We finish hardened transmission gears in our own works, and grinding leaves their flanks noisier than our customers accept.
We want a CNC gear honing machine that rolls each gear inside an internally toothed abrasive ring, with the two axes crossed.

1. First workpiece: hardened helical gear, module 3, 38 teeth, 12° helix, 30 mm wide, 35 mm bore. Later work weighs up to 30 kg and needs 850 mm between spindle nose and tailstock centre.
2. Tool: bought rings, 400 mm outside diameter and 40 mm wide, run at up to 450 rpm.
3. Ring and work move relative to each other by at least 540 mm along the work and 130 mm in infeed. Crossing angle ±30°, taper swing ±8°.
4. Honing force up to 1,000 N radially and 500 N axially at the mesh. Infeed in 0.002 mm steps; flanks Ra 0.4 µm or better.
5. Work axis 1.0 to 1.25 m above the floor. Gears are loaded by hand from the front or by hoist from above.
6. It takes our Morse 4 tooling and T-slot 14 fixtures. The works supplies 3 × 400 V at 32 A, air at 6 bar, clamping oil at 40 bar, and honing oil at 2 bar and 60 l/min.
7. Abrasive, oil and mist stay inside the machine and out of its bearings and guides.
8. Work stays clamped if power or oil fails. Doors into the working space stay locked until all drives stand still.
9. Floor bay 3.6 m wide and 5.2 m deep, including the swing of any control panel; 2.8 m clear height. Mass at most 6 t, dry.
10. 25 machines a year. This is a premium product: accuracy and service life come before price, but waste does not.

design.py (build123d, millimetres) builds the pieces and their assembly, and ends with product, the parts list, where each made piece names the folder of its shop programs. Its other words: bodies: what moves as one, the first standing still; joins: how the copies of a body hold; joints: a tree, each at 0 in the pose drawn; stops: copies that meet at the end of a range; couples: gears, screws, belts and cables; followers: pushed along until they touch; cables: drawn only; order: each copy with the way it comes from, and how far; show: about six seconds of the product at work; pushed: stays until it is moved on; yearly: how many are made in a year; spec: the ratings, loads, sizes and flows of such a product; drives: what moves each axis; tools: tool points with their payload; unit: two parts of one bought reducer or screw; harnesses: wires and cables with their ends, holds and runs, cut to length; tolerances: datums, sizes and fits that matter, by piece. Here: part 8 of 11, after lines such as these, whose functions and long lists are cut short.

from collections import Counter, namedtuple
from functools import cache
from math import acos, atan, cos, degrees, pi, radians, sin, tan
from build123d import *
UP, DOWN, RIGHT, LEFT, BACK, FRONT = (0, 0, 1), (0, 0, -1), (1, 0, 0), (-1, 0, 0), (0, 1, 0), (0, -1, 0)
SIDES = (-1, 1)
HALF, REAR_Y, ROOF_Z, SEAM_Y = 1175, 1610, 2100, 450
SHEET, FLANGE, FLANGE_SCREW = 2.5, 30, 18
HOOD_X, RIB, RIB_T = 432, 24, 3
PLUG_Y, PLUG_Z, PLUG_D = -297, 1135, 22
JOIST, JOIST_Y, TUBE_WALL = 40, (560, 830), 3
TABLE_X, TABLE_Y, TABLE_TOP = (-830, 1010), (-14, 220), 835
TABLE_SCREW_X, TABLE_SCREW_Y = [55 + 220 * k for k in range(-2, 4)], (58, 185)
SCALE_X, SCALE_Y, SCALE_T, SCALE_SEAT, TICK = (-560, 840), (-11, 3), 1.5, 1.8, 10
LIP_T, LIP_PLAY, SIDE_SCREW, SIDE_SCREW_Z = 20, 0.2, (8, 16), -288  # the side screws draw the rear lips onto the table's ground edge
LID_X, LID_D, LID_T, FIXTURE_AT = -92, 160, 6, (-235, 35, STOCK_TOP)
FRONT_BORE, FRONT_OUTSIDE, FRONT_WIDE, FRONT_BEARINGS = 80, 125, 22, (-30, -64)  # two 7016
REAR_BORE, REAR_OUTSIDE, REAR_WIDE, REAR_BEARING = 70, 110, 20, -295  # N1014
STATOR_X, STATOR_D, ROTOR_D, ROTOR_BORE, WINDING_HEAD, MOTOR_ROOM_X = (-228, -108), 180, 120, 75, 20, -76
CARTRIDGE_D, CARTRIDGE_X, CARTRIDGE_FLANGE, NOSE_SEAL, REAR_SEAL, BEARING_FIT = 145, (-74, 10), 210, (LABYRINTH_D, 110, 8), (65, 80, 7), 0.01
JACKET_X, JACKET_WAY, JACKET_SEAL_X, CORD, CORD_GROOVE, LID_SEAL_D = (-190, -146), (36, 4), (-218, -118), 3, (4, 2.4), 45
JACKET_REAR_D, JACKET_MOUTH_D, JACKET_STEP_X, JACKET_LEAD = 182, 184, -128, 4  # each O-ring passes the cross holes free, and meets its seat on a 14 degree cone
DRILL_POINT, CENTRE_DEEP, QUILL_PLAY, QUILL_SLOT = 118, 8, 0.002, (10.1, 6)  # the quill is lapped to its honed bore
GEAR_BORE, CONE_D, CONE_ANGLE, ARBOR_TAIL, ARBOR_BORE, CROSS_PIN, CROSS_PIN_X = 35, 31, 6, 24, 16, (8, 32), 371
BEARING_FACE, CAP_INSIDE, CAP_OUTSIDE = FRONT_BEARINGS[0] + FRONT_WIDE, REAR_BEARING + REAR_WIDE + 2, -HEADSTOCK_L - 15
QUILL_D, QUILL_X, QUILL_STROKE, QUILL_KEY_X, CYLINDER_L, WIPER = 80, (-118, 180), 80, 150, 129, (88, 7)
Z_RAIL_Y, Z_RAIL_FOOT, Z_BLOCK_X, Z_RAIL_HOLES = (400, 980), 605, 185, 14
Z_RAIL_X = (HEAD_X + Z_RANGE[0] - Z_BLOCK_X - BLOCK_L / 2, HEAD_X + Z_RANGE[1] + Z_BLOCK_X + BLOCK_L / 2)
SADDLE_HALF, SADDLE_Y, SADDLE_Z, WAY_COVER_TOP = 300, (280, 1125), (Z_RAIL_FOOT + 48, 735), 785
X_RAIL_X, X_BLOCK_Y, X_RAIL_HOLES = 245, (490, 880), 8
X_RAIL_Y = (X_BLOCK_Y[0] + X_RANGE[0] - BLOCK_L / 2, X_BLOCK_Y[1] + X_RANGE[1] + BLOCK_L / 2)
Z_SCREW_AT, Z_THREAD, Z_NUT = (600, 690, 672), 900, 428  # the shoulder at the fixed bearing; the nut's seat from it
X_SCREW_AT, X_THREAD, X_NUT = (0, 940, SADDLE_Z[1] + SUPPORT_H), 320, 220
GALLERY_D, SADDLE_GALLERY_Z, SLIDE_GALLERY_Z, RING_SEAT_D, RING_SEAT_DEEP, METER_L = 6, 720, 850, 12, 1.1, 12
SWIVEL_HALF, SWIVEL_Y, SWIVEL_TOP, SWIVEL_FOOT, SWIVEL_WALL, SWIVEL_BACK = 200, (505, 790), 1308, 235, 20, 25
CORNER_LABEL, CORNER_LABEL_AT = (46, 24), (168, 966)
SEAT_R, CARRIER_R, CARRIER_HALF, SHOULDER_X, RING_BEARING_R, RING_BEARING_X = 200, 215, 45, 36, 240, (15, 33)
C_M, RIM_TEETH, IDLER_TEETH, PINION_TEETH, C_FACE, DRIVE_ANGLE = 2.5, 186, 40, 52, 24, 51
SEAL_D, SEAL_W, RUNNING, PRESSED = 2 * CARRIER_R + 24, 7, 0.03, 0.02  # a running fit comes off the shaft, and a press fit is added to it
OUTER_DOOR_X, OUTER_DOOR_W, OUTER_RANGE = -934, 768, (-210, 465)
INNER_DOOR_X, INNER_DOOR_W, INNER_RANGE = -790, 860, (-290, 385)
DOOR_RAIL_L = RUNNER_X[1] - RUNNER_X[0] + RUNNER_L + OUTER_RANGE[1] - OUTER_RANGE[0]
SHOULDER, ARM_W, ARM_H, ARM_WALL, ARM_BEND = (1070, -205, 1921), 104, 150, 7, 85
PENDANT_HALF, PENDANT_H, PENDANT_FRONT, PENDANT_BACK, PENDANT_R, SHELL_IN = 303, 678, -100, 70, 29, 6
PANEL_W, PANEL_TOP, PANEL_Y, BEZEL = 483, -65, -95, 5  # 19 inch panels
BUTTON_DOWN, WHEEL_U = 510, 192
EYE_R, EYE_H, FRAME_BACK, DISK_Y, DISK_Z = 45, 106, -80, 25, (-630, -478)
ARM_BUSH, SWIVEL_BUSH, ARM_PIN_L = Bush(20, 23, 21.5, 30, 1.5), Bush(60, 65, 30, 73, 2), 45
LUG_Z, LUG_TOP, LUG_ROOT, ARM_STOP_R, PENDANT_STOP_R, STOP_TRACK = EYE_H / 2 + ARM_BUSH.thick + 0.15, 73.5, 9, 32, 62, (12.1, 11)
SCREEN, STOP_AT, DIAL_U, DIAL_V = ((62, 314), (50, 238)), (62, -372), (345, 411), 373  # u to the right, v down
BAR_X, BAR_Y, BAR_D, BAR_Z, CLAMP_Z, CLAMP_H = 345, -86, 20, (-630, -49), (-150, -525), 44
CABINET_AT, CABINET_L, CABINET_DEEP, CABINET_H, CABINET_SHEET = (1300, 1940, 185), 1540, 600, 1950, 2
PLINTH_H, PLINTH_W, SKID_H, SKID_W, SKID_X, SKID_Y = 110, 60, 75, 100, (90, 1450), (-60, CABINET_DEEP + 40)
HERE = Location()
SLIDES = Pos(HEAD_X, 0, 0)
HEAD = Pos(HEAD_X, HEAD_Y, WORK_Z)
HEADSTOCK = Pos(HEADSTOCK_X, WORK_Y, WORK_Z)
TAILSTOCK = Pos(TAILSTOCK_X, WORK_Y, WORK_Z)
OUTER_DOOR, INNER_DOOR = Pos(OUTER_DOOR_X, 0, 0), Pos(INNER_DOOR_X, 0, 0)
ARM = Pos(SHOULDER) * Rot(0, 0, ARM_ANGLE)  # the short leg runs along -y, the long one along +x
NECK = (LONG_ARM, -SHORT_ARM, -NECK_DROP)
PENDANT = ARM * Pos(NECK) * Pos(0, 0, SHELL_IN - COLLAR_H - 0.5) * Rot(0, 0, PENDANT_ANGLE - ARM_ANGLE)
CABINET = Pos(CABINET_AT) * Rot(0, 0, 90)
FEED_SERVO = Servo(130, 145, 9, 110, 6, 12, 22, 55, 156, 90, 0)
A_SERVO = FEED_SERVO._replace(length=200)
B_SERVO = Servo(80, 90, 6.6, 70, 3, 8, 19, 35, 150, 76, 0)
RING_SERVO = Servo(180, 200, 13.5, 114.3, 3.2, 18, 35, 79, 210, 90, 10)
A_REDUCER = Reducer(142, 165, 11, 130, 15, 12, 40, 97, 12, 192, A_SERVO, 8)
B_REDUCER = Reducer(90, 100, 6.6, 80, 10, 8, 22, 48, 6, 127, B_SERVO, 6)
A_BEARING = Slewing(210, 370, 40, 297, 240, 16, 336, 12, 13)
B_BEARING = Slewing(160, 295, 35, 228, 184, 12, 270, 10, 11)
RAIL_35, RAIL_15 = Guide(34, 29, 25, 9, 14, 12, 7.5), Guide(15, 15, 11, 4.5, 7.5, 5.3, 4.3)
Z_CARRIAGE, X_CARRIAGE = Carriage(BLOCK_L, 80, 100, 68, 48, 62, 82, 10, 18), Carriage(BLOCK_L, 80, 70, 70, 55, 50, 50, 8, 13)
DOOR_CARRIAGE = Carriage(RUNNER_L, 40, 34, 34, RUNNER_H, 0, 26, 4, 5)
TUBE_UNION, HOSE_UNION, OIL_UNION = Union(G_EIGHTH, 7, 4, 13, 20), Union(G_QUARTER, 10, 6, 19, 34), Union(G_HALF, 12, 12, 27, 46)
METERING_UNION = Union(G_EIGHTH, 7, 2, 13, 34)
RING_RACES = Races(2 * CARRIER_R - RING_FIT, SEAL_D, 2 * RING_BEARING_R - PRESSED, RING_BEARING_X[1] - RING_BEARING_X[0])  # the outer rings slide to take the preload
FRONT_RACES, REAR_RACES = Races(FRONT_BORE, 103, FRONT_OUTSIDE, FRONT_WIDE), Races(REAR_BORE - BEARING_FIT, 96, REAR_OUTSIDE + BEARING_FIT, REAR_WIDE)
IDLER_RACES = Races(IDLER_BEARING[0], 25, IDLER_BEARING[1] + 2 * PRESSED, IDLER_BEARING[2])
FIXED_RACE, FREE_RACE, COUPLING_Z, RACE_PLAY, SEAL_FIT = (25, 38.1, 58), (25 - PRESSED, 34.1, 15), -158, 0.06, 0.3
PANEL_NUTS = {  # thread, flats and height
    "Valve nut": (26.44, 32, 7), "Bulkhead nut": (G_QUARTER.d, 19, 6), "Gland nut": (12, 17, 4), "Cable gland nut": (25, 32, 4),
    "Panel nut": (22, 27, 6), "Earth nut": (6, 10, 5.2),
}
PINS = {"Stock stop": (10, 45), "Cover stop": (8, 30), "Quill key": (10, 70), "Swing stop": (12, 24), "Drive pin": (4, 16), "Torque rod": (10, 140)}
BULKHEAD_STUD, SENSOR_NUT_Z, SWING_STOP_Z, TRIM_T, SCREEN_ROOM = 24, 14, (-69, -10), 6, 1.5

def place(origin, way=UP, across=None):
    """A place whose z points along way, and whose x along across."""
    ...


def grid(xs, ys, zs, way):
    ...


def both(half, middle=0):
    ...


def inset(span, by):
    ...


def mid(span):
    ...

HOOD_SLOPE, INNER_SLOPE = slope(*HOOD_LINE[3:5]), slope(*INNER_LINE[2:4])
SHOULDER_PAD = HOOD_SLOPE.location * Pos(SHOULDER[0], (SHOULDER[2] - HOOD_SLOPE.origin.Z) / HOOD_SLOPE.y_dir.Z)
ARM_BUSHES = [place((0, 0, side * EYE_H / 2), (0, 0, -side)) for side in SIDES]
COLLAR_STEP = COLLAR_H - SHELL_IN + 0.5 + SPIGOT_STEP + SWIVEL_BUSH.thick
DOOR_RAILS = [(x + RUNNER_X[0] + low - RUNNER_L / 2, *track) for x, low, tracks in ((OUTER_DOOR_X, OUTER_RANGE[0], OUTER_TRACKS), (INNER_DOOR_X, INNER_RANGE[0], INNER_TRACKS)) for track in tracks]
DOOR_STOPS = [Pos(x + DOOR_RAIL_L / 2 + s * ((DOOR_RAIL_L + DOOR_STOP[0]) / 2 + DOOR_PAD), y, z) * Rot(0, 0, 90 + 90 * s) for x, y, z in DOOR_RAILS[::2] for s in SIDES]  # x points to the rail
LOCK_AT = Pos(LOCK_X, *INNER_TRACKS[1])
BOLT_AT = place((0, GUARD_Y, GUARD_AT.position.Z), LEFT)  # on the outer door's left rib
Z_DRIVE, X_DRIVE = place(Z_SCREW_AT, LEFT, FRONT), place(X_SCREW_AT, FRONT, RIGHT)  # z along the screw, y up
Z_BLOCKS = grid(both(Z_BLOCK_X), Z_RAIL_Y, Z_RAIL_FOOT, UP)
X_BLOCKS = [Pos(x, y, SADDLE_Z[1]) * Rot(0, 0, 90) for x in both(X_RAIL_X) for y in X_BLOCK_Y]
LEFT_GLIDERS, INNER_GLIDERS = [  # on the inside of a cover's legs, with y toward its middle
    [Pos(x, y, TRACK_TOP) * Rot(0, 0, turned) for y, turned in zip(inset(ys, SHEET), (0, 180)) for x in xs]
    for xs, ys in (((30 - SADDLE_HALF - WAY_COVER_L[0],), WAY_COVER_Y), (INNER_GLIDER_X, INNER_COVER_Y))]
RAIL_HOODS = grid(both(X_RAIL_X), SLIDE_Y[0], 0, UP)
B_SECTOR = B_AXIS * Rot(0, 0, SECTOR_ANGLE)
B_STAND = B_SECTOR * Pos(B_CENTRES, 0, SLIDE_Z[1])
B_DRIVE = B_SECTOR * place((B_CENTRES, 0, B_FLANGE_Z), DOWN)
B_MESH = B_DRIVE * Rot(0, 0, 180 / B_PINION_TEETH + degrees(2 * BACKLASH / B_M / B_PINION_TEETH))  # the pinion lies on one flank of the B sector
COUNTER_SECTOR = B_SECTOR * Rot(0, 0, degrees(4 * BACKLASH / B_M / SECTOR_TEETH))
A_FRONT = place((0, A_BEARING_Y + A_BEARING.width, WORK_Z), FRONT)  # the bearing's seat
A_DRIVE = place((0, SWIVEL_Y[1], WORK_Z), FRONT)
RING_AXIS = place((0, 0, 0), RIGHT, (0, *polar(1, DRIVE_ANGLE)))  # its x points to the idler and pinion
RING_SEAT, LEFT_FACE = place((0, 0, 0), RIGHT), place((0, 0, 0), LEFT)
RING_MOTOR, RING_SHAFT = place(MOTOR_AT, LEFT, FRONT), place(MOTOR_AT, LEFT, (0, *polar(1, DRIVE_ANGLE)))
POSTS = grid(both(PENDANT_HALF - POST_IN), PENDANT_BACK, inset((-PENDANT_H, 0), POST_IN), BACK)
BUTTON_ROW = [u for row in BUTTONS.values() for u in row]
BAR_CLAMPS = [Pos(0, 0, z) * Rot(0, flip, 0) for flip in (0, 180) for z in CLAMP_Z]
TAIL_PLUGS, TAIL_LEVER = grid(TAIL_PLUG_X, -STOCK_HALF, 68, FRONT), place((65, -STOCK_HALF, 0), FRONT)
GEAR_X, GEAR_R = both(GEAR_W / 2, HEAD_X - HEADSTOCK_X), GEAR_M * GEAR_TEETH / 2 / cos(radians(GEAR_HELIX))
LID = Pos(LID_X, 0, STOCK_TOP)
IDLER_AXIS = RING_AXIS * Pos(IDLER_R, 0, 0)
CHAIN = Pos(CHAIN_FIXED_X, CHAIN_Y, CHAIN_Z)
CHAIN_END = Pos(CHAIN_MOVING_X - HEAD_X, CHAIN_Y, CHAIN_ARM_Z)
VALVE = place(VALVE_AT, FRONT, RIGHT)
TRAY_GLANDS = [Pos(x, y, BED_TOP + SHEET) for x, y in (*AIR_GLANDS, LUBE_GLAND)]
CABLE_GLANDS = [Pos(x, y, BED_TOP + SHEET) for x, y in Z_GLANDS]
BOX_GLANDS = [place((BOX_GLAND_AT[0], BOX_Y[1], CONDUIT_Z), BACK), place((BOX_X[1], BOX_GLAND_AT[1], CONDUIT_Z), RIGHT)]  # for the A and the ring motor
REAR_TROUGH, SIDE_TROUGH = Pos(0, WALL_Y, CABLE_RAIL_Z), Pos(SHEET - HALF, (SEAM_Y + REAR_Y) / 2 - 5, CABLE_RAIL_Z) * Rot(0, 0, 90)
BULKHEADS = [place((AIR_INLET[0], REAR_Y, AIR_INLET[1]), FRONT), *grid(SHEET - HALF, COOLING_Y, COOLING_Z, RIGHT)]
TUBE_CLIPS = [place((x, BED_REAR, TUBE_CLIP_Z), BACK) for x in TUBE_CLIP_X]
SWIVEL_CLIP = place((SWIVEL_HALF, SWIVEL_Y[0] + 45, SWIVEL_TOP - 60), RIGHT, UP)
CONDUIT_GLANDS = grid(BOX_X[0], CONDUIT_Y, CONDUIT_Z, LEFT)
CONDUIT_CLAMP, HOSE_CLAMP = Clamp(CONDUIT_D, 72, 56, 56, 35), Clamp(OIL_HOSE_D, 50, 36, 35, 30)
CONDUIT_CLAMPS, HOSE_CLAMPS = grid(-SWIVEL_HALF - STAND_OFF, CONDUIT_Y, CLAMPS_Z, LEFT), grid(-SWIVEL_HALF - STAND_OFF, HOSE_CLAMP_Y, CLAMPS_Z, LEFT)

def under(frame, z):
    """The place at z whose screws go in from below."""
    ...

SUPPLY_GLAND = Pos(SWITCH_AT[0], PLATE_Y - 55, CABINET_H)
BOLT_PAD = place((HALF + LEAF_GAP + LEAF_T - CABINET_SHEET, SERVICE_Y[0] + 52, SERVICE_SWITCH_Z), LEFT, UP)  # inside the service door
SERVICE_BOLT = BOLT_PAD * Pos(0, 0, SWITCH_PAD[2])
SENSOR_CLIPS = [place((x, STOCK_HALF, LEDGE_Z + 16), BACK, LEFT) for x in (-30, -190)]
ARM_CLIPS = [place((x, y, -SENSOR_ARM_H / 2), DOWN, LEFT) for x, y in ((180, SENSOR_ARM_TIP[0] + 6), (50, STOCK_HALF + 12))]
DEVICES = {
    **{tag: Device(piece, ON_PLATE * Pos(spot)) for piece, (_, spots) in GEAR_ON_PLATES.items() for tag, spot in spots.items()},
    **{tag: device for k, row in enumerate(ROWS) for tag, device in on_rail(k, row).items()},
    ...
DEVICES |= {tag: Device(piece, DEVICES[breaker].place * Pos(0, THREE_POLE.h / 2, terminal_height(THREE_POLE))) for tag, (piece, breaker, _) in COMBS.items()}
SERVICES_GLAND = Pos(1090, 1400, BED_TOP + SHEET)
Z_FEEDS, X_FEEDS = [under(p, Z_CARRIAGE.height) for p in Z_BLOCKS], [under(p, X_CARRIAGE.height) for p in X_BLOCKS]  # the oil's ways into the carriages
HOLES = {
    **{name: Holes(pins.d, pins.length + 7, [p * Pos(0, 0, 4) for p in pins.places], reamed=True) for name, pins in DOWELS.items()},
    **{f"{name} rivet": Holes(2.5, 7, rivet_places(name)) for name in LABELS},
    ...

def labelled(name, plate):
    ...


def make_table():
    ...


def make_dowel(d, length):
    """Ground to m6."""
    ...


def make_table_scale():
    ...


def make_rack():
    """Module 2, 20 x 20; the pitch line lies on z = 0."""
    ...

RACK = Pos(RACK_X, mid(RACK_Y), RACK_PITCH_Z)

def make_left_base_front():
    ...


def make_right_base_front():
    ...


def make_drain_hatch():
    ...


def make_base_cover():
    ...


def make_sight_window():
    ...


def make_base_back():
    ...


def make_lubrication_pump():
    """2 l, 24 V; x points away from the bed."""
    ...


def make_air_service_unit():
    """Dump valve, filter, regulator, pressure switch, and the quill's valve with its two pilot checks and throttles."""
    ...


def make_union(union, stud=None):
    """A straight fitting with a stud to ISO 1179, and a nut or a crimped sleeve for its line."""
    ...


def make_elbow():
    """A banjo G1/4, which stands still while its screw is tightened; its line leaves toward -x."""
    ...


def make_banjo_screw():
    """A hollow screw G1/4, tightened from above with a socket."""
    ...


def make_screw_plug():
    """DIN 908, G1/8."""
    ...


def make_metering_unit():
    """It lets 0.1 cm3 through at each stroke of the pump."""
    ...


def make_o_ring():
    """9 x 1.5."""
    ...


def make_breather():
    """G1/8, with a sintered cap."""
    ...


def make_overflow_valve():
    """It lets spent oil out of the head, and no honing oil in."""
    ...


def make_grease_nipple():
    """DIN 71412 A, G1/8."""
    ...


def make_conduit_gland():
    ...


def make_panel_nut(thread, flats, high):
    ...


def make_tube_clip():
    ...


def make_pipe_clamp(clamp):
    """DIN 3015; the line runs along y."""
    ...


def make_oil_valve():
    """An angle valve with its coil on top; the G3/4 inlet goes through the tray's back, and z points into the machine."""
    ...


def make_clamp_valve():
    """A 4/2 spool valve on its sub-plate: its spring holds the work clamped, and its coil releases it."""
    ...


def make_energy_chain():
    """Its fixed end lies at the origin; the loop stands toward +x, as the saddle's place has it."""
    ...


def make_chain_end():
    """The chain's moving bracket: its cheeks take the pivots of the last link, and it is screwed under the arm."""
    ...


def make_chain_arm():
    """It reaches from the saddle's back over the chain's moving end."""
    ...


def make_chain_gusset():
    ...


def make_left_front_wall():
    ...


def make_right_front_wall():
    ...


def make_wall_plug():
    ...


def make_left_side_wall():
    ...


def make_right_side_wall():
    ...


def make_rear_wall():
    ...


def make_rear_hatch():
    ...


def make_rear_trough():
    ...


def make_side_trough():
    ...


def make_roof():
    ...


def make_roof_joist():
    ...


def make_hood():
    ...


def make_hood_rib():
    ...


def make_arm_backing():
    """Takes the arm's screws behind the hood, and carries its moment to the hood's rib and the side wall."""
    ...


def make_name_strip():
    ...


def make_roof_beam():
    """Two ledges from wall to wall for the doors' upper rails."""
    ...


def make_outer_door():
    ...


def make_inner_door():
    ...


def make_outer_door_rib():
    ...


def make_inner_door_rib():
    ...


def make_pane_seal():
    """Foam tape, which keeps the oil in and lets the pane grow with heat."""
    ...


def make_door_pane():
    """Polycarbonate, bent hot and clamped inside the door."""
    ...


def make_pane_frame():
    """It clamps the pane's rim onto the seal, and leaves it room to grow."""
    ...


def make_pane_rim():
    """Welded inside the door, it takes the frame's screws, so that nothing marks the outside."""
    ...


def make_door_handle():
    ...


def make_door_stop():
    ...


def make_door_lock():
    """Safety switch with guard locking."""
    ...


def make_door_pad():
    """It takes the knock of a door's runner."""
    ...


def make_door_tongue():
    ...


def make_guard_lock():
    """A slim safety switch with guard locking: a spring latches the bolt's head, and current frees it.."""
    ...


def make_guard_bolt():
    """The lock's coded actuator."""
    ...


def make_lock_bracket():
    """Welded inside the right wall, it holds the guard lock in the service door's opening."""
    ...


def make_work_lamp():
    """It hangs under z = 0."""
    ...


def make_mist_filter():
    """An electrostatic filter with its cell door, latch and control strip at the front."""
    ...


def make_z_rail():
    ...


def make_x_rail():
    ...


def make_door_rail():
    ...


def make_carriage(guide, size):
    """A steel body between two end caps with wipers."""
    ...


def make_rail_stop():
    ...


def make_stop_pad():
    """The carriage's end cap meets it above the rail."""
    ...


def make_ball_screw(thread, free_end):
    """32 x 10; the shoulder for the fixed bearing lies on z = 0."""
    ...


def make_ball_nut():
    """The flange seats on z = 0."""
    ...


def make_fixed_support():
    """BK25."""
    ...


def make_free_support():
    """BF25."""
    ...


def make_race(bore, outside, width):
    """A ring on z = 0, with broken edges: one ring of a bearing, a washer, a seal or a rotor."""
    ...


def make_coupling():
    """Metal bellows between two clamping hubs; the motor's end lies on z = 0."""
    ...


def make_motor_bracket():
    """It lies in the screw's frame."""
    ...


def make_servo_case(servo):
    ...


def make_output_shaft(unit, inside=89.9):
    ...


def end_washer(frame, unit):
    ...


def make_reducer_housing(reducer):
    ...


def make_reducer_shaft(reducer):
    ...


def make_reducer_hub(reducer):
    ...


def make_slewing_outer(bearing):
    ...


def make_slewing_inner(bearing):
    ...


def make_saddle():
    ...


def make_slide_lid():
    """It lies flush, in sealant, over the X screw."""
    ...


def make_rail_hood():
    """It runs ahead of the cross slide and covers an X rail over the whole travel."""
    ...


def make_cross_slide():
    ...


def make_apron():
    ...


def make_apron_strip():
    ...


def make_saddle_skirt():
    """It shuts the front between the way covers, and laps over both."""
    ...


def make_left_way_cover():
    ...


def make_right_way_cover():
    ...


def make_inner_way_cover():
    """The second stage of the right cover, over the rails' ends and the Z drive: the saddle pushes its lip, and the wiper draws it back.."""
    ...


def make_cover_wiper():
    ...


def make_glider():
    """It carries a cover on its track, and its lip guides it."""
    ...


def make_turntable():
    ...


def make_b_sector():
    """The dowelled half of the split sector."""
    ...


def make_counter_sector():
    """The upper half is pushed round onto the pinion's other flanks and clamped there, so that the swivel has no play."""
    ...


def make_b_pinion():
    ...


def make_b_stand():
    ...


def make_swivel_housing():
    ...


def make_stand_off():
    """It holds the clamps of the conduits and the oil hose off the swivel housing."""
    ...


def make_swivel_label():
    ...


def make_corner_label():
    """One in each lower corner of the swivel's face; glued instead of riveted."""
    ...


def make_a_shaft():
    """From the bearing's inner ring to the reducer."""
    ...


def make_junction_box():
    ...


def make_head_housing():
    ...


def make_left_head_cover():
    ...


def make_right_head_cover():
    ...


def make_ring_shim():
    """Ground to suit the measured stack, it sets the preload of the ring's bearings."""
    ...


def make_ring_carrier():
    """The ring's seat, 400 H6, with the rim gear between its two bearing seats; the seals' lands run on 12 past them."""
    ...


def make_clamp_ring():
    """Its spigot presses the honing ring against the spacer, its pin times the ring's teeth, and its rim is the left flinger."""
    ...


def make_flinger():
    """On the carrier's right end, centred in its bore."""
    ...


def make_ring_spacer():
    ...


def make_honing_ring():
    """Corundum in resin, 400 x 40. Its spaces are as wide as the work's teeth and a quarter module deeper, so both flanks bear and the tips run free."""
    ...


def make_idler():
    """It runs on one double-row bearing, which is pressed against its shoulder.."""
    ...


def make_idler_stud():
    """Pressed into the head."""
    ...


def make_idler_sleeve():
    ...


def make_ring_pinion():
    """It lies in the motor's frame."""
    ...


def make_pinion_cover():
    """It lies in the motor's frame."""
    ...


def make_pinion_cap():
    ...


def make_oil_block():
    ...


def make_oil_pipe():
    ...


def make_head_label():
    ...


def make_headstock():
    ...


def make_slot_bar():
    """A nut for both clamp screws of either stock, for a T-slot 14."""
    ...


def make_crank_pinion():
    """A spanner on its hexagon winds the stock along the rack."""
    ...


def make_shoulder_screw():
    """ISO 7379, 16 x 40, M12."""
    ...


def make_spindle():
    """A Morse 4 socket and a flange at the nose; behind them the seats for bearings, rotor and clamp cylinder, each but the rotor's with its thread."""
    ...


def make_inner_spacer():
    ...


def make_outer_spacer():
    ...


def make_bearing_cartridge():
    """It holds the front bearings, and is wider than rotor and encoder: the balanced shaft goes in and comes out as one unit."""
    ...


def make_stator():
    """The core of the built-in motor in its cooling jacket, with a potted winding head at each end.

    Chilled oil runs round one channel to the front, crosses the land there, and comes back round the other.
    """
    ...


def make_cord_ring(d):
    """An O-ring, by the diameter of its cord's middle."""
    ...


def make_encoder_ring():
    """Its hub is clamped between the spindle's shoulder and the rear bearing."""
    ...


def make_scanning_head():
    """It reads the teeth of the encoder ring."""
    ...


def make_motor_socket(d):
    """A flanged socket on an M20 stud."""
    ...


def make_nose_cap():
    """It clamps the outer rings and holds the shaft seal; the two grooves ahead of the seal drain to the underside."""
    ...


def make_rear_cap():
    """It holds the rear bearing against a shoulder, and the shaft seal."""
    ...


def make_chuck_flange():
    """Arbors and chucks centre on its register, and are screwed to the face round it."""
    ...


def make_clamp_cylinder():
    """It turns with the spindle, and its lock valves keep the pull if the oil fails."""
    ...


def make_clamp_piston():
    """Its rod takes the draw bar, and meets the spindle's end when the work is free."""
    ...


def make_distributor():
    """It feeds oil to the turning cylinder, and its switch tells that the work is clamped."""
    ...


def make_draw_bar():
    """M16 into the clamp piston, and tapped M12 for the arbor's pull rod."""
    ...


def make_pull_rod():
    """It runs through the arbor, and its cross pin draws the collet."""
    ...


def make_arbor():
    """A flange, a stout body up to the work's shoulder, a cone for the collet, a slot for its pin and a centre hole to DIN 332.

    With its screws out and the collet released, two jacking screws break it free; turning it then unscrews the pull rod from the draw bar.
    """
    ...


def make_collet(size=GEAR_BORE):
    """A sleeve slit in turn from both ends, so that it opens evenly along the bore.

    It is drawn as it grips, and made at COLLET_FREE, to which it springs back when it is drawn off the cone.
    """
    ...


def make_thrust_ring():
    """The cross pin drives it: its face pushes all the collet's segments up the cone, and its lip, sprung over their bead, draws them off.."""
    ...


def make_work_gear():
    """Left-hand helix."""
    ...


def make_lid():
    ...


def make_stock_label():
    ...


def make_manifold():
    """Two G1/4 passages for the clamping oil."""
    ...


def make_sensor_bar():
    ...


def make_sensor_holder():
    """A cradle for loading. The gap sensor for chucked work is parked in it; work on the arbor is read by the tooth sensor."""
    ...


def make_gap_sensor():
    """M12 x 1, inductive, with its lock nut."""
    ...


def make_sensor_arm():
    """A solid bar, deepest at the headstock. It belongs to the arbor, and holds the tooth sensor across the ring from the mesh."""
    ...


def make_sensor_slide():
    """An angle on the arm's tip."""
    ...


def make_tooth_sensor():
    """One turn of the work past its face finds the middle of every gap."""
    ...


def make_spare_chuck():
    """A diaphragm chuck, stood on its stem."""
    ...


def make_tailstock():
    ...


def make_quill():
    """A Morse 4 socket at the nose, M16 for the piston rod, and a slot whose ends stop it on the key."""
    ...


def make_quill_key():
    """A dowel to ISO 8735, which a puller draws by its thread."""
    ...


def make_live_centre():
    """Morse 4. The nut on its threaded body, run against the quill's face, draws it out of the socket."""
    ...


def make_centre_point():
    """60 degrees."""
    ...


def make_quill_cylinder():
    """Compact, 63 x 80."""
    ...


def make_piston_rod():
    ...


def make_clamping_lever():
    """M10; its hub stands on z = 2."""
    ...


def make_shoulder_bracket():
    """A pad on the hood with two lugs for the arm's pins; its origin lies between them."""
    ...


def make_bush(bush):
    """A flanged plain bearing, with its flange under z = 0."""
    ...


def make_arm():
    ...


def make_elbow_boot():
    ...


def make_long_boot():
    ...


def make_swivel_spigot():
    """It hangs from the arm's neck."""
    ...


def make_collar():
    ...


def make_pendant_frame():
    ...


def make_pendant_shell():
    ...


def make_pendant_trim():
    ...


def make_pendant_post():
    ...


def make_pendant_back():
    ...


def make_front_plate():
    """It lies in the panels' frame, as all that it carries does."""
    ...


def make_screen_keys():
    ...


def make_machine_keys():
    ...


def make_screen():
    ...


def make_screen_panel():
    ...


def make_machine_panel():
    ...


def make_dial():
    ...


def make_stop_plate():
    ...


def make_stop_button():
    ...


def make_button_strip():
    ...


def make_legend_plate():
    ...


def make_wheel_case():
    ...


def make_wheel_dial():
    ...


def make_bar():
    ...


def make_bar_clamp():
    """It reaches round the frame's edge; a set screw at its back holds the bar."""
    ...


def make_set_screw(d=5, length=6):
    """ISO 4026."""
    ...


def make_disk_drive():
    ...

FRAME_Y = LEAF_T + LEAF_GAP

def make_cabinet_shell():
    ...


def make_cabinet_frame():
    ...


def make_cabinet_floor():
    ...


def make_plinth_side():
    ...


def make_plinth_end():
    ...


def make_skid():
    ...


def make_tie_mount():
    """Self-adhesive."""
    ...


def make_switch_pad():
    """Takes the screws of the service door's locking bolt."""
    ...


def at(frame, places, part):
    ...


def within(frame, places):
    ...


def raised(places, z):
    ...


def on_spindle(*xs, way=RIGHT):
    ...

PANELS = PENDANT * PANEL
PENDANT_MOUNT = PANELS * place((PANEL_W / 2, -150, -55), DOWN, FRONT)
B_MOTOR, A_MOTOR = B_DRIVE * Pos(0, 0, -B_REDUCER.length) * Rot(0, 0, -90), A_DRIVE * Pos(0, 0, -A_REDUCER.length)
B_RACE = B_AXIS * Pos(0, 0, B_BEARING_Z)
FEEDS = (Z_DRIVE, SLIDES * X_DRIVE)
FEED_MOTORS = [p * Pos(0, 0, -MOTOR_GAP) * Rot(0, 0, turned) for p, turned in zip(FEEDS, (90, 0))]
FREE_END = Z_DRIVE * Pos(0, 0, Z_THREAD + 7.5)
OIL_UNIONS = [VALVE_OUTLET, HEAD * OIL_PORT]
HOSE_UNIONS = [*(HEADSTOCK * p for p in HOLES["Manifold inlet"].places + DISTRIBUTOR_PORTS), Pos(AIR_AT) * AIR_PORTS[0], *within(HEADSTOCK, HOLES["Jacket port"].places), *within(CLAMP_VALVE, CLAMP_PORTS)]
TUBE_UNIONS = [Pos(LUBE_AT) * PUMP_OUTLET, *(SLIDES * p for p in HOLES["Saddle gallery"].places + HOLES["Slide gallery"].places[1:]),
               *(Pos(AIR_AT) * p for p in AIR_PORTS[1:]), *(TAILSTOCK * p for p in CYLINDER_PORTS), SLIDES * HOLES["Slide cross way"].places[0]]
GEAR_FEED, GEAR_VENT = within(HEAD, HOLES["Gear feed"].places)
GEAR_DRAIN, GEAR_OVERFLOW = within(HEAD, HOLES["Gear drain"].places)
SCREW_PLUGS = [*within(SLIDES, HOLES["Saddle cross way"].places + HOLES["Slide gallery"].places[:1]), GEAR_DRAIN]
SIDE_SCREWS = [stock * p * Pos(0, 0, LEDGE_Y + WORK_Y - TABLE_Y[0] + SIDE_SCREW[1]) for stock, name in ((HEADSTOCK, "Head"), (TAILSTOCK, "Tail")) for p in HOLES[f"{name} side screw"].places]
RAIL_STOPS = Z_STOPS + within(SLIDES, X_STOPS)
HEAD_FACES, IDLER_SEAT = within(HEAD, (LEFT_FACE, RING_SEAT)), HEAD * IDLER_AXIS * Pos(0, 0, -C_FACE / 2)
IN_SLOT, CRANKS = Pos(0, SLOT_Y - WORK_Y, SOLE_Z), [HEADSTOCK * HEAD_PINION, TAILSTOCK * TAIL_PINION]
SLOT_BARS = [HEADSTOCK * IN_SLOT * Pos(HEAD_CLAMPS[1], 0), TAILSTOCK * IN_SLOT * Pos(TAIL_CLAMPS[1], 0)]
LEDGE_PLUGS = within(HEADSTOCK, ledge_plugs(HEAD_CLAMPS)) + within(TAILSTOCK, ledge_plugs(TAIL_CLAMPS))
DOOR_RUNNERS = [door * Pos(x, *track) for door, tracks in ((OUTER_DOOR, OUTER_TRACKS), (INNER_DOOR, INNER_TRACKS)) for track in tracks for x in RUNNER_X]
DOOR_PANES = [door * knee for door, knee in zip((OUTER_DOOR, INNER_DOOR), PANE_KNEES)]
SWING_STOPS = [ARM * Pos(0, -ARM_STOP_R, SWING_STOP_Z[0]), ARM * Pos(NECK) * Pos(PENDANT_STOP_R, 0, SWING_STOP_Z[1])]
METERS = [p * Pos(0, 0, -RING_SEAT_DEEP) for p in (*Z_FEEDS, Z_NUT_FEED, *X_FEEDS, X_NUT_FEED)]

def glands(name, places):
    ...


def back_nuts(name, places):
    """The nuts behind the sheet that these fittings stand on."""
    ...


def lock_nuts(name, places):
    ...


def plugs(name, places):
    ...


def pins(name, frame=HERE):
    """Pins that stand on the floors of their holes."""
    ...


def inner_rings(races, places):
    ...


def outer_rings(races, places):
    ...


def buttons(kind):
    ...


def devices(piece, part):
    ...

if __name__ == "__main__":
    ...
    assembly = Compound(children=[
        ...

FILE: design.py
        HERE * make_left_base_front(),  # Left base front-1
        HERE * make_right_base_front(),  # Right base front-1
        HERE * make_base_back(),  # Base back-1
        HERE * make_drain_hatch(),  # Drain hatch-1
        HERE * make_base_cover(),  # Base cover-1
        HERE * make_sight_window(),  # Sight window-1
        *devices("Lubrication pump", make_lubrication_pump()),  # Lubrication pump
        *devices("Air service unit", make_air_service_unit()),  # Air service unit
        VALVE * make_oil_valve(),  # Oil valve-1
        under(VALVE, 0) * make_panel_nut(*PANEL_NUTS["Valve nut"]),  # Valve nut-1
        *at(HERE, OIL_UNIONS, make_union(OIL_UNION)),  # Oil union
        *at(HERE, HOSE_UNIONS, make_union(HOSE_UNION)),  # Hose union
        *at(HERE, TUBE_UNIONS, make_union(TUBE_UNION)),  # Tube union
        *at(HERE, BULKHEADS, make_union(HOSE_UNION, BULKHEAD_STUD)),  # Bulkhead
        *back_nuts("Bulkhead nut", BULKHEADS),  # Bulkhead nut
        *devices("Clamp valve", make_clamp_valve()),  # Clamp valve
        *glands("Tray gland", TRAY_GLANDS),  # Tray gland
        *back_nuts("Gland nut", TRAY_GLANDS),  # Gland nut
        *glands("Cable gland", CABLE_GLANDS),  # Cable gland
        *glands("Services gland", [SERVICES_GLAND]),  # Services gland
        *glands("Supply gland", [CABINET * SUPPLY_GLAND]),  # Supply gland
        *back_nuts("Cable gland nut", [*CABLE_GLANDS, SERVICES_GLAND, CABINET * SUPPLY_GLAND * Pos(0, 0, SHEET - CABINET_SHEET)]),  # Cable gland nut
        *at(HERE, [*TUBE_CLIPS, *within(HEADSTOCK, SENSOR_CLIPS + ARM_CLIPS), SLIDES * SWIVEL_CLIP], make_tube_clip()),  # Tube clip
        CHAIN * make_energy_chain(),  # Energy chain-1
        SLIDES * CHAIN_END * make_chain_end(),  # Chain end-1
        *at(HERE, grid(mid(Z_RAIL_X), Z_RAIL_Y, Z_RAIL_FOOT, UP), make_z_rail()),  # Z rail
        *at(SLIDES, Z_BLOCKS, make_carriage(RAIL_35, Z_CARRIAGE)),  # Z carriage
        *at(SLIDES, [place((x, mid(X_RAIL_Y), SADDLE_Z[1]), UP, BACK) for x in both(X_RAIL_X)], make_x_rail()),  # X rail
        *at(SLIDES, X_BLOCKS, make_carriage(RAIL_35, X_CARRIAGE)),  # X carriage
        *at(HERE, RAIL_STOPS, make_rail_stop()),  # Rail stop
        *at(HERE, RAIL_STOPS, make_stop_pad()),  # Stop pad
        FEEDS[0] * make_ball_screw(Z_THREAD, True),  # Z screw-1
        FEEDS[0] * Pos(0, 0, Z_NUT) * make_ball_nut(),  # Z nut-1
        FEEDS[1] * make_ball_screw(X_THREAD, False),  # X screw-1
        FEEDS[1] * Pos(0, 0, X_NUT) * make_ball_nut(),  # X nut-1
        *at(HERE, FEEDS, make_fixed_support()),  # Fixed support
        *at(HERE, raised(FEEDS, -FIXED_RACE[2]), make_race(*FIXED_RACE)),  # Fixed support race
        *lock_nuts("Screw lock nut", [under(p, -FIXED_RACE[2]) for p in FEEDS]),  # Screw lock nut
        FREE_END * make_free_support(),  # Free support-1
        Z_DRIVE * Pos(0, 0, Z_THREAD) * make_race(*FREE_RACE),  # Free support race-1
        *at(HERE, FEEDS, make_motor_bracket()),  # Motor bracket
        *at(HERE, raised(FEEDS, COUPLING_Z), make_coupling()),  # Coupling
        *at(HERE, FEED_MOTORS, make_servo_case(FEED_SERVO)),  # Feed motor
        *at(HERE, FEED_MOTORS, make_output_shaft(FEED_SERVO)),  # Feed motor shaft
        SLIDES * make_saddle(),  # Saddle-1
        SLIDES * make_saddle_skirt(),  # Saddle skirt-1
        SLIDES * make_left_way_cover(),  # Left way cover-1
        SLIDES * make_right_way_cover(),  # Right way cover-1
        SLIDES * make_cover_wiper(),  # Cover wiper-1
        HERE * make_inner_way_cover(),  # Inner way cover-1
        *at(HERE, within(SLIDES, LEFT_GLIDERS) + INNER_GLIDERS, make_glider()),  # Glider
        SLIDES * make_chain_arm(),  # Chain arm-1
        SLIDES * make_chain_gusset(),  # Chain gusset-1
        SLIDES * make_cross_slide(),  # Cross slide-1
        SLIDES * make_apron(),  # Apron-1
        SLIDES * make_apron_strip(),  # Apron strip-1
        SLIDES * make_slide_lid(),  # Slide lid-1
        *at(SLIDES, RAIL_HOODS, make_rail_hood()),  # Rail hood
        *at(SLIDES, METERS, make_metering_unit()),  # Metering unit
        *at(SLIDES, raised(Z_FEEDS + X_FEEDS, -RING_SEAT_DEEP / 2), make_o_ring()),  # Feed seal
        *at(HERE, SCREW_PLUGS, make_screw_plug()),  # Screw plug
        SLIDES * B_RACE * make_slewing_outer(B_BEARING),  # B bearing outer-1
        SLIDES * B_RACE * make_slewing_inner(B_BEARING),  # B bearing inner-1
        SLIDES * make_turntable(),  # Turntable-1
        SLIDES * B_SECTOR * make_b_sector(),  # B sector-1
        SLIDES * COUNTER_SECTOR * make_counter_sector(),  # Counter sector-1
        SLIDES * B_STAND * make_b_stand(),  # B stand-1
        SLIDES * B_DRIVE * make_reducer_housing(B_REDUCER),  # B reducer-1
        SLIDES * B_DRIVE * make_reducer_hub(B_REDUCER),  # B reducer hub-1
        SLIDES * B_MESH * make_reducer_shaft(B_REDUCER),  # B reducer shaft-1
        SLIDES * B_MESH * make_b_pinion(),  # B pinion-1
        end_washer(SLIDES * B_MESH, B_REDUCER),  # B pinion washer-1
        SLIDES * B_MOTOR * make_servo_case(B_SERVO),  # B motor-1
        SLIDES * B_MOTOR * make_output_shaft(B_SERVO),  # B motor shaft-1
        SLIDES * make_swivel_housing(),  # Swivel housing-1
        SLIDES * make_junction_box(),  # Junction box-1
        SLIDES * make_stand_off(),  # Stand-off-1
        labelled("Swivel label", make_swivel_label()),  # Swivel label-1
        *at(SLIDES, grid(both(CORNER_LABEL_AT[0]), SWIVEL_Y[0], CORNER_LABEL_AT[1], FRONT), make_corner_label()),  # Corner label
        *at(SLIDES, CONDUIT_GLANDS, make_conduit_gland()),  # Conduit gland
        *glands("Box gland", within(SLIDES, BOX_GLANDS)),  # Box gland
        *at(SLIDES, CONDUIT_CLAMPS, make_pipe_clamp(CONDUIT_CLAMP)),  # Conduit clamp
        *at(SLIDES, HOSE_CLAMPS, make_pipe_clamp(HOSE_CLAMP)),  # Hose clamp
        SLIDES * A_FRONT * make_slewing_outer(A_BEARING),  # A bearing outer-1
        SLIDES * A_FRONT * make_slewing_inner(A_BEARING),  # A bearing inner-1
        SLIDES * A_FRONT * make_a_shaft(),  # A shaft-1
        SLIDES * A_DRIVE * make_reducer_housing(A_REDUCER),  # A reducer-1
        SLIDES * A_DRIVE * make_reducer_hub(A_REDUCER),  # A reducer hub-1
        SLIDES * A_DRIVE * make_reducer_shaft(A_REDUCER),  # A reducer shaft-1
        end_washer(SLIDES * A_DRIVE, A_REDUCER),  # A hub washer-1
        SLIDES * A_MOTOR * make_servo_case(A_SERVO),  # A motor-1
        SLIDES * A_MOTOR * make_output_shaft(A_SERVO),  # A motor shaft-1
        HEAD * make_head_housing(),  # Head housing-1
        HEAD * make_oil_block(),  # Oil block-1
        HEAD * make_oil_pipe(),  # Oil pipe-1
        labelled("Head label", make_head_label()),  # Head label-1
        HEAD_FACES[0] * make_left_head_cover(),  # Left head cover-1
        HEAD_FACES[1] * make_right_head_cover(),  # Right head cover-1
        HEAD_FACES[1] * Pos(0, 0, RING_BEARING_X[1]) * make_ring_shim(),  # Ring shim-1
        GEAR_FEED * make_union(METERING_UNION),  # Metering union-1
        GEAR_OVERFLOW * make_overflow_valve(),  # Overflow valve-1
        *at(HERE, raised(HEAD_FACES, RING_BEARING_X[1] + 1), make_race(2 * CARRIER_R, SEAL_D + SEAL_FIT, SEAL_W)),  # Ring seal
        *outer_rings(RING_RACES, raised(HEAD_FACES, RING_BEARING_X[0])),  # Ring bearing outer
        *inner_rings(RING_RACES, raised(HEAD_FACES, RING_BEARING_X[0])),  # Ring bearing inner
        HEAD * RING_AXIS * make_ring_carrier(),  # Ring carrier-1
        HEAD * RING_AXIS * make_ring_spacer(),  # Ring spacer-1
        HEAD * RING_AXIS * make_clamp_ring(),  # Clamp ring-1
        HEAD * RING_AXIS * make_flinger(),  # Flinger-1
        HEAD * RING_SEAT * make_honing_ring(),  # Honing ring-1
        *pins("Drive pin", HEAD * RING_AXIS),  # Drive pin
        HEAD * IDLER_AXIS * Rot(0, 0, 180 / IDLER_TEETH) * make_idler(),  # Idler-1
        HEAD * IDLER_AXIS * make_idler_stud(),  # Idler stud-1
        HEAD * IDLER_AXIS * make_idler_sleeve(),  # Idler sleeve-1
        *outer_rings(IDLER_RACES, [IDLER_SEAT]),  # Idler bearing outer
        *inner_rings(IDLER_RACES, [IDLER_SEAT]),  # Idler bearing inner
        HEAD * RING_MOTOR * make_servo_case(RING_SERVO),  # Ring motor-1
        HEAD * RING_SHAFT * make_output_shaft(RING_SERVO),  # Ring motor shaft-1
        HEAD * RING_SHAFT * make_ring_pinion(),  # Ring pinion-1
        end_washer(HEAD * RING_SHAFT, RING_SERVO),  # Ring pinion washer-1
        HEAD * RING_MOTOR * make_pinion_cover(),  # Pinion cover-1
        HEAD * RING_MOTOR * make_pinion_cap(),  # Pinion cap-1
        HERE * make_table(),  # Table-1
        RACK * make_rack(),  # Rack-1
        Pos(SCALE_X[0], SCALE_Y[0], TABLE_TOP - SCALE_SEAT) * make_table_scale(),  # Table scale-1
        *plugs("Table plug", grid(TABLE_SCREW_X, TABLE_SCREW_Y, TABLE_TOP, UP)),  # Table plug
        HEADSTOCK * make_headstock(),  # Headstock-1
        HEADSTOCK * make_nose_cap(),  # Nose cap-1
        HEADSTOCK * make_bearing_cartridge(),  # Bearing cartridge-1
        *at(HERE, on_spindle(BEARING_FACE + 2), make_race(NOSE_SEAL[0], NOSE_SEAL[1] + SEAL_FIT, NOSE_SEAL[2])),  # Nose seal
        *at(HERE, on_spindle(CAP_OUTSIDE), make_race(REAR_SEAL[0], REAR_SEAL[1] + SEAL_FIT, REAR_SEAL[2])),  # Rear seal
        *at(HERE, on_spindle(JACKET_SEAL_X[0]), make_cord_ring(JACKET_REAR_D - 2 * CORD_GROOVE[1] + CORD)),  # Rear jacket seal
        *at(HERE, on_spindle(JACKET_SEAL_X[1]), make_cord_ring(STATOR_D - 2 * CORD_GROOVE[1] + CORD)),  # Jacket seal
        HEADSTOCK * LID * Pos(0, 0, CORD_GROOVE[1] - CORD / 2) * make_cord_ring(LID_SEAL_D),  # Lid seal-1
        *at(HERE, SIDE_SCREWS, make_set_screw(*SIDE_SCREW)),  # Side screw
        HEADSTOCK * make_rear_cap(),  # Rear cap-1
        HEADSTOCK * make_spindle(),  # Spindle-1
        HEADSTOCK * make_chuck_flange(),  # Chuck flange-1
        HEADSTOCK * make_draw_bar(),  # Draw bar-1
        HEADSTOCK * make_clamp_cylinder(),  # Clamp cylinder-1
        HEADSTOCK * make_clamp_piston(),  # Clamp piston-1
        HEADSTOCK * make_distributor(),  # Distributor-1
        HEADSTOCK * make_scanning_head(),  # Scanning head-1
        HEADSTOCK * make_manifold(),  # Manifold-1
        HEADSTOCK * make_sensor_bar(),  # Sensor bar-1
        HEADSTOCK * make_sensor_holder(),  # Sensor holder-1
        HEADSTOCK * make_sensor_arm(),  # Sensor arm-1
        HEADSTOCK * make_sensor_slide(),  # Sensor slide-1
        *devices("Tooth sensor", make_tooth_sensor()),  # Tooth sensor
        HEADSTOCK * make_arbor(),  # Arbor-1
        *at(HERE, SLOT_BARS, make_slot_bar()),  # Slot bar
        *outer_rings(FRONT_RACES, on_spindle(*FRONT_BEARINGS)),  # Front bearing outer
        *inner_rings(FRONT_RACES, on_spindle(*FRONT_BEARINGS)),  # Front bearing inner
        *at(HERE, on_spindle(FRONT_BEARINGS[1] + FRONT_WIDE), make_inner_spacer()),  # Inner spacer
        *at(HERE, on_spindle(FRONT_BEARINGS[1] + FRONT_WIDE), make_outer_spacer()),  # Outer spacer
        *lock_nuts("Front lock nut", on_spindle(FRONT_BEARINGS[1], way=LEFT)),  # Front lock nut
        HEADSTOCK * make_stator(),  # Spindle stator-1
        *at(HERE, on_spindle(STATOR_X[0]), make_race(ROTOR_BORE - 2 * PRESSED, ROTOR_D, STATOR_X[1] - STATOR_X[0])),  # Spindle rotor
        HEADSTOCK * make_encoder_ring(),  # Encoder ring-1
        *outer_rings(REAR_RACES, on_spindle(REAR_BEARING)),  # Rear bearing outer
        *inner_rings(REAR_RACES, on_spindle(REAR_BEARING)),  # Rear bearing inner
        *lock_nuts("Lock nut M70", [*on_spindle(REAR_BEARING, way=LEFT), TAILSTOCK * place((QUILL_X[0], 0, 0), LEFT)]),  # Lock nut M70
        *pins("Torque rod", HEADSTOCK),  # Torque rod
        HEADSTOCK * HOLES["Spindle socket"].places[0] * make_motor_socket(23),  # Power socket-1
        HEADSTOCK * HOLES["Spindle socket"].places[1] * make_motor_socket(17),  # Encoder socket-1
        *at(HEADSTOCK, HOLES["Manifold riser"].places, make_elbow()),  # Manifold elbow
        *at(HEADSTOCK, HOLES["Manifold riser"].places, make_banjo_screw()),  # Banjo screw
        HEADSTOCK * LID * make_lid(),  # Lid-1
        labelled("Stock label", make_stock_label()),  # Stock label-1
        *devices("Gap sensor", make_gap_sensor()),  # Gap sensor
        HEADSTOCK * Pos(FIXTURE_AT) * make_spare_chuck(),  # Spare chuck-1
        HEADSTOCK * make_pull_rod(),  # Pull rod-1
        HEADSTOCK * make_collet(),  # Collet-1
        HEADSTOCK * make_thrust_ring(),  # Thrust ring-1
        HEADSTOCK * Pos(CROSS_PIN_X, 0, -CROSS_PIN[1] / 2) * make_dowel(*CROSS_PIN),  # Cross pin-1
        *at(HERE, on_spindle(mid(GEAR_X)), make_work_gear()),  # Work gear
        TAILSTOCK * make_tailstock(),  # Tailstock-1
        TAILSTOCK * make_quill(),  # Quill-1
        TAILSTOCK * make_live_centre(),  # Live centre-1
        TAILSTOCK * make_centre_point(),  # Centre point-1
        TAILSTOCK * make_quill_cylinder(),  # Quill cylinder-1
        TAILSTOCK * make_piston_rod(),  # Piston rod-1
        TAILSTOCK * place((0, 0, 0), RIGHT) * make_race(QUILL_D, WIPER[0] + SEAL_FIT, WIPER[1]),  # Quill wiper-1
        TAILSTOCK * Pos(QUILL_KEY_X, 0, QUILL_D / 2 - QUILL_SLOT[1] + 0.5) * make_quill_key(),  # Quill key-1
        *at(TAILSTOCK, HOLES["Quill nipple"].places, make_grease_nipple()),  # Grease nipple

        *at(HERE, [*within(TAILSTOCK, HOLES["Quill vent"].places), GEAR_VENT], make_breather()),  # Breather
        *plugs("Tailstock plug", within(TAILSTOCK, TAIL_PLUGS)),  # Tailstock plug
        TAILSTOCK * TAIL_LEVER * make_clamping_lever(),  # Clamping lever-1
        *plugs("Ledge plug", LEDGE_PLUGS),  # Ledge plug
        *at(HERE, CRANKS, make_crank_pinion()),  # Crank pinion
        *at(HERE, CRANKS, make_shoulder_screw()),  # Pinion screw
        HERE * make_left_front_wall(),  # Left front wall-1
        HERE * make_right_front_wall(),  # Right front wall-1
        HERE * make_left_side_wall(),  # Left side wall-1
        HERE * make_right_side_wall(),  # Right side wall-1
        HERE * make_rear_wall(),  # Rear wall-1
        HERE * make_rear_hatch(),  # Rear hatch-1
        HERE * make_roof(),  # Roof-1
        HERE * make_roof_beam(),  # Roof beam-1
        HERE * make_hood(),  # Hood-1
        HERE * make_mist_filter(),  # Mist filter-1
        *at(HERE, [place((side * HALF, PLUG_Y, PLUG_Z), (side, 0, 0)) for side in SIDES], make_wall_plug()),  # Wall plug
        REAR_TROUGH * make_rear_trough(),  # Rear trough-1
        SIDE_TROUGH * make_side_trough(),  # Side trough-1
        *at(HERE, grid(0, JOIST_Y, ROOF_Z - JOIST / 2, UP), make_roof_joist()),  # Roof joist
        *devices("Work lamp", make_work_lamp()),  # Work lamp
        Pos(HOOD_X, 0, 0) * make_hood_rib(),  # Hood rib-1
        SHOULDER_PAD * make_arm_backing(),  # Arm backing-1
        HOOD_SLOPE.location * make_name_strip(),  # Name strip-1
        *at(HERE, [Pos(x + DOOR_RAIL_L / 2, y, z) for x, y, z in DOOR_RAILS], make_door_rail()),  # Door rail
        *at(HERE, DOOR_RUNNERS, make_carriage(RAIL_15, DOOR_CARRIAGE)),  # Door runner
        *at(HERE, DOOR_STOPS, make_door_stop()),  # Door stop
        *at(HERE, DOOR_STOPS, make_door_pad()),  # Door pad
        OUTER_DOOR * make_outer_door(),  # Outer door-1
        *at(OUTER_DOOR, grid((0, OUTER_DOOR_W - RIB_T), 0, 0, UP), make_outer_door_rib()),  # Outer door rib
        INNER_DOOR * make_inner_door(),  # Inner door-1
        INNER_DOOR * make_door_handle(),  # Door handle-1
        INNER_DOOR * make_door_tongue(),  # Door tongue-1
        *at(INNER_DOOR, grid((0, INNER_DOOR_W - RIB_T), 0, 0, UP), make_inner_door_rib()),  # Inner door rib
        *at(HERE, DOOR_PANES, make_pane_seal()),  # Pane seal
        *at(HERE, DOOR_PANES, make_door_pane()),  # Door pane
        *at(HERE, DOOR_PANES, make_pane_frame()),  # Pane frame
        *at(HERE, DOOR_PANES, make_pane_rim()),  # Pane rim
        LOCK_AT * make_door_lock(),  # Door lock-1
        *devices("Guard lock", make_guard_lock()),  # Guard lock
        HERE * make_lock_bracket(),  # Lock bracket-1
        *at(HERE, [OUTER_DOOR * BOLT_AT, SERVICE_BOLT], make_guard_bolt()),  # Guard bolt
        BOLT_PAD * make_switch_pad(),  # Switch pad-1
        Pos(SHOULDER) * make_shoulder_bracket(),  # Shoulder bracket-1
        *at(Pos(SHOULDER), [place((0, 0, side * LUG_TOP), (0, 0, -side)) for side in SIDES], make_dowel(ARM_BUSH.bore, ARM_PIN_L)),  # Arm pin
        ARM * make_arm(),  # Arm-1
        ARM * make_elbow_boot(),  # Elbow boot-1
        ARM * make_long_boot(),  # Long boot-1
        *at(ARM, ARM_BUSHES, make_bush(ARM_BUSH)),  # Arm bush
        *at(HERE, SWING_STOPS, make_dowel(*PINS["Swing stop"])),  # Swing stop
        ARM * Pos(NECK) * make_swivel_spigot(),  # Swivel spigot-1
        PENDANT * Pos(0, 0, COLLAR_STEP) * make_bush(SWIVEL_BUSH),  # Swivel bush-1
        PENDANT * make_collar(),  # Collar-1
        PENDANT * make_pendant_frame(),  # Pendant frame-1
        PENDANT * make_pendant_shell(),  # Pendant shell-1
        PENDANT * make_pendant_back(),  # Pendant back-1
        PENDANT * make_disk_drive(),  # Disk drive-1
        *at(PENDANT, grid(0, (FRAME_BACK, PENDANT_BACK - TRIM_T), 0, UP), make_pendant_trim()),  # Pendant trim
        *at(PENDANT, POSTS, make_pendant_post()),  # Pendant post
        *at(PENDANT, BAR_CLAMPS, make_bar_clamp()),  # Bar clamp
        *at(PENDANT, grid(both(BAR_X), BAR_Y, 0, UP), make_bar()),  # Bar
        *at(PENDANT, [p * place((BAR_X, BAR_Y + BAR_D / 2 + 6, 0), BACK) for p in BAR_CLAMPS], make_set_screw()),  # Set screw
        PANELS * make_front_plate(),  # Front plate-1
        PANELS * make_screen_panel(),  # Screen panel-1
        PANELS * make_screen(),  # Screen-1
        PANELS * make_screen_keys(),  # Screen keys-1
        PANELS * make_machine_panel(),  # Machine panel-1
        PANELS * make_machine_keys(),  # Machine keys-1
        PANELS * make_button_strip(),  # Button strip-1
        *at(PANELS, grid(DIAL_U, -DIAL_V, 0, UP), make_dial()),  # Override dial
        PANELS * Pos(STOP_AT) * make_stop_plate(),  # Stop plate-1
        PANELS * Pos(STOP_AT) * make_stop_button(),  # Stop button-1
        *at(PANELS, grid(BUTTON_ROW, -BUTTON_DOWN, 2 - BEZEL, UP), make_legend_plate()),  # Legend plate
        *buttons("yellow"),  # Yellow button
        *buttons("green"),  # Green button
        *buttons("black"),  # Black button
        *buttons("red"),  # Red button
        *buttons("selector"),  # Selector switch
        DEVICES["A4"].place * make_wheel_case(),  # Hand wheel case-1
        DEVICES["A4"].place * make_wheel_dial(),  # Hand wheel-1
        PENDANT_MOUNT * make_tie_mount(),  # Tie mount-1
        *at(CABINET, grid(SKID_X, 0, -CABINET_AT[2], UP), make_skid()),  # Skid
        *at(CABINET, grid(CABINET_L / 2, inset((FRAME_Y, CABINET_DEEP), PLINTH_W / 2), -PLINTH_H / 2, UP), make_plinth_side()),  # Plinth side
        *at(CABINET, [Pos(x, (FRAME_Y + CABINET_DEEP) / 2, -PLINTH_H / 2) * Rot(0, 0, 90) for x in inset((0, CABINET_L), PLINTH_W / 2)], make_plinth_end()),  # Plinth end
        CABINET * make_cabinet_floor(),  # Cabinet floor-1
        CABINET * make_cabinet_shell(),  # Cabinet shell-1
        CABINET * make_cabinet_frame(),  # Cabinet frame-1
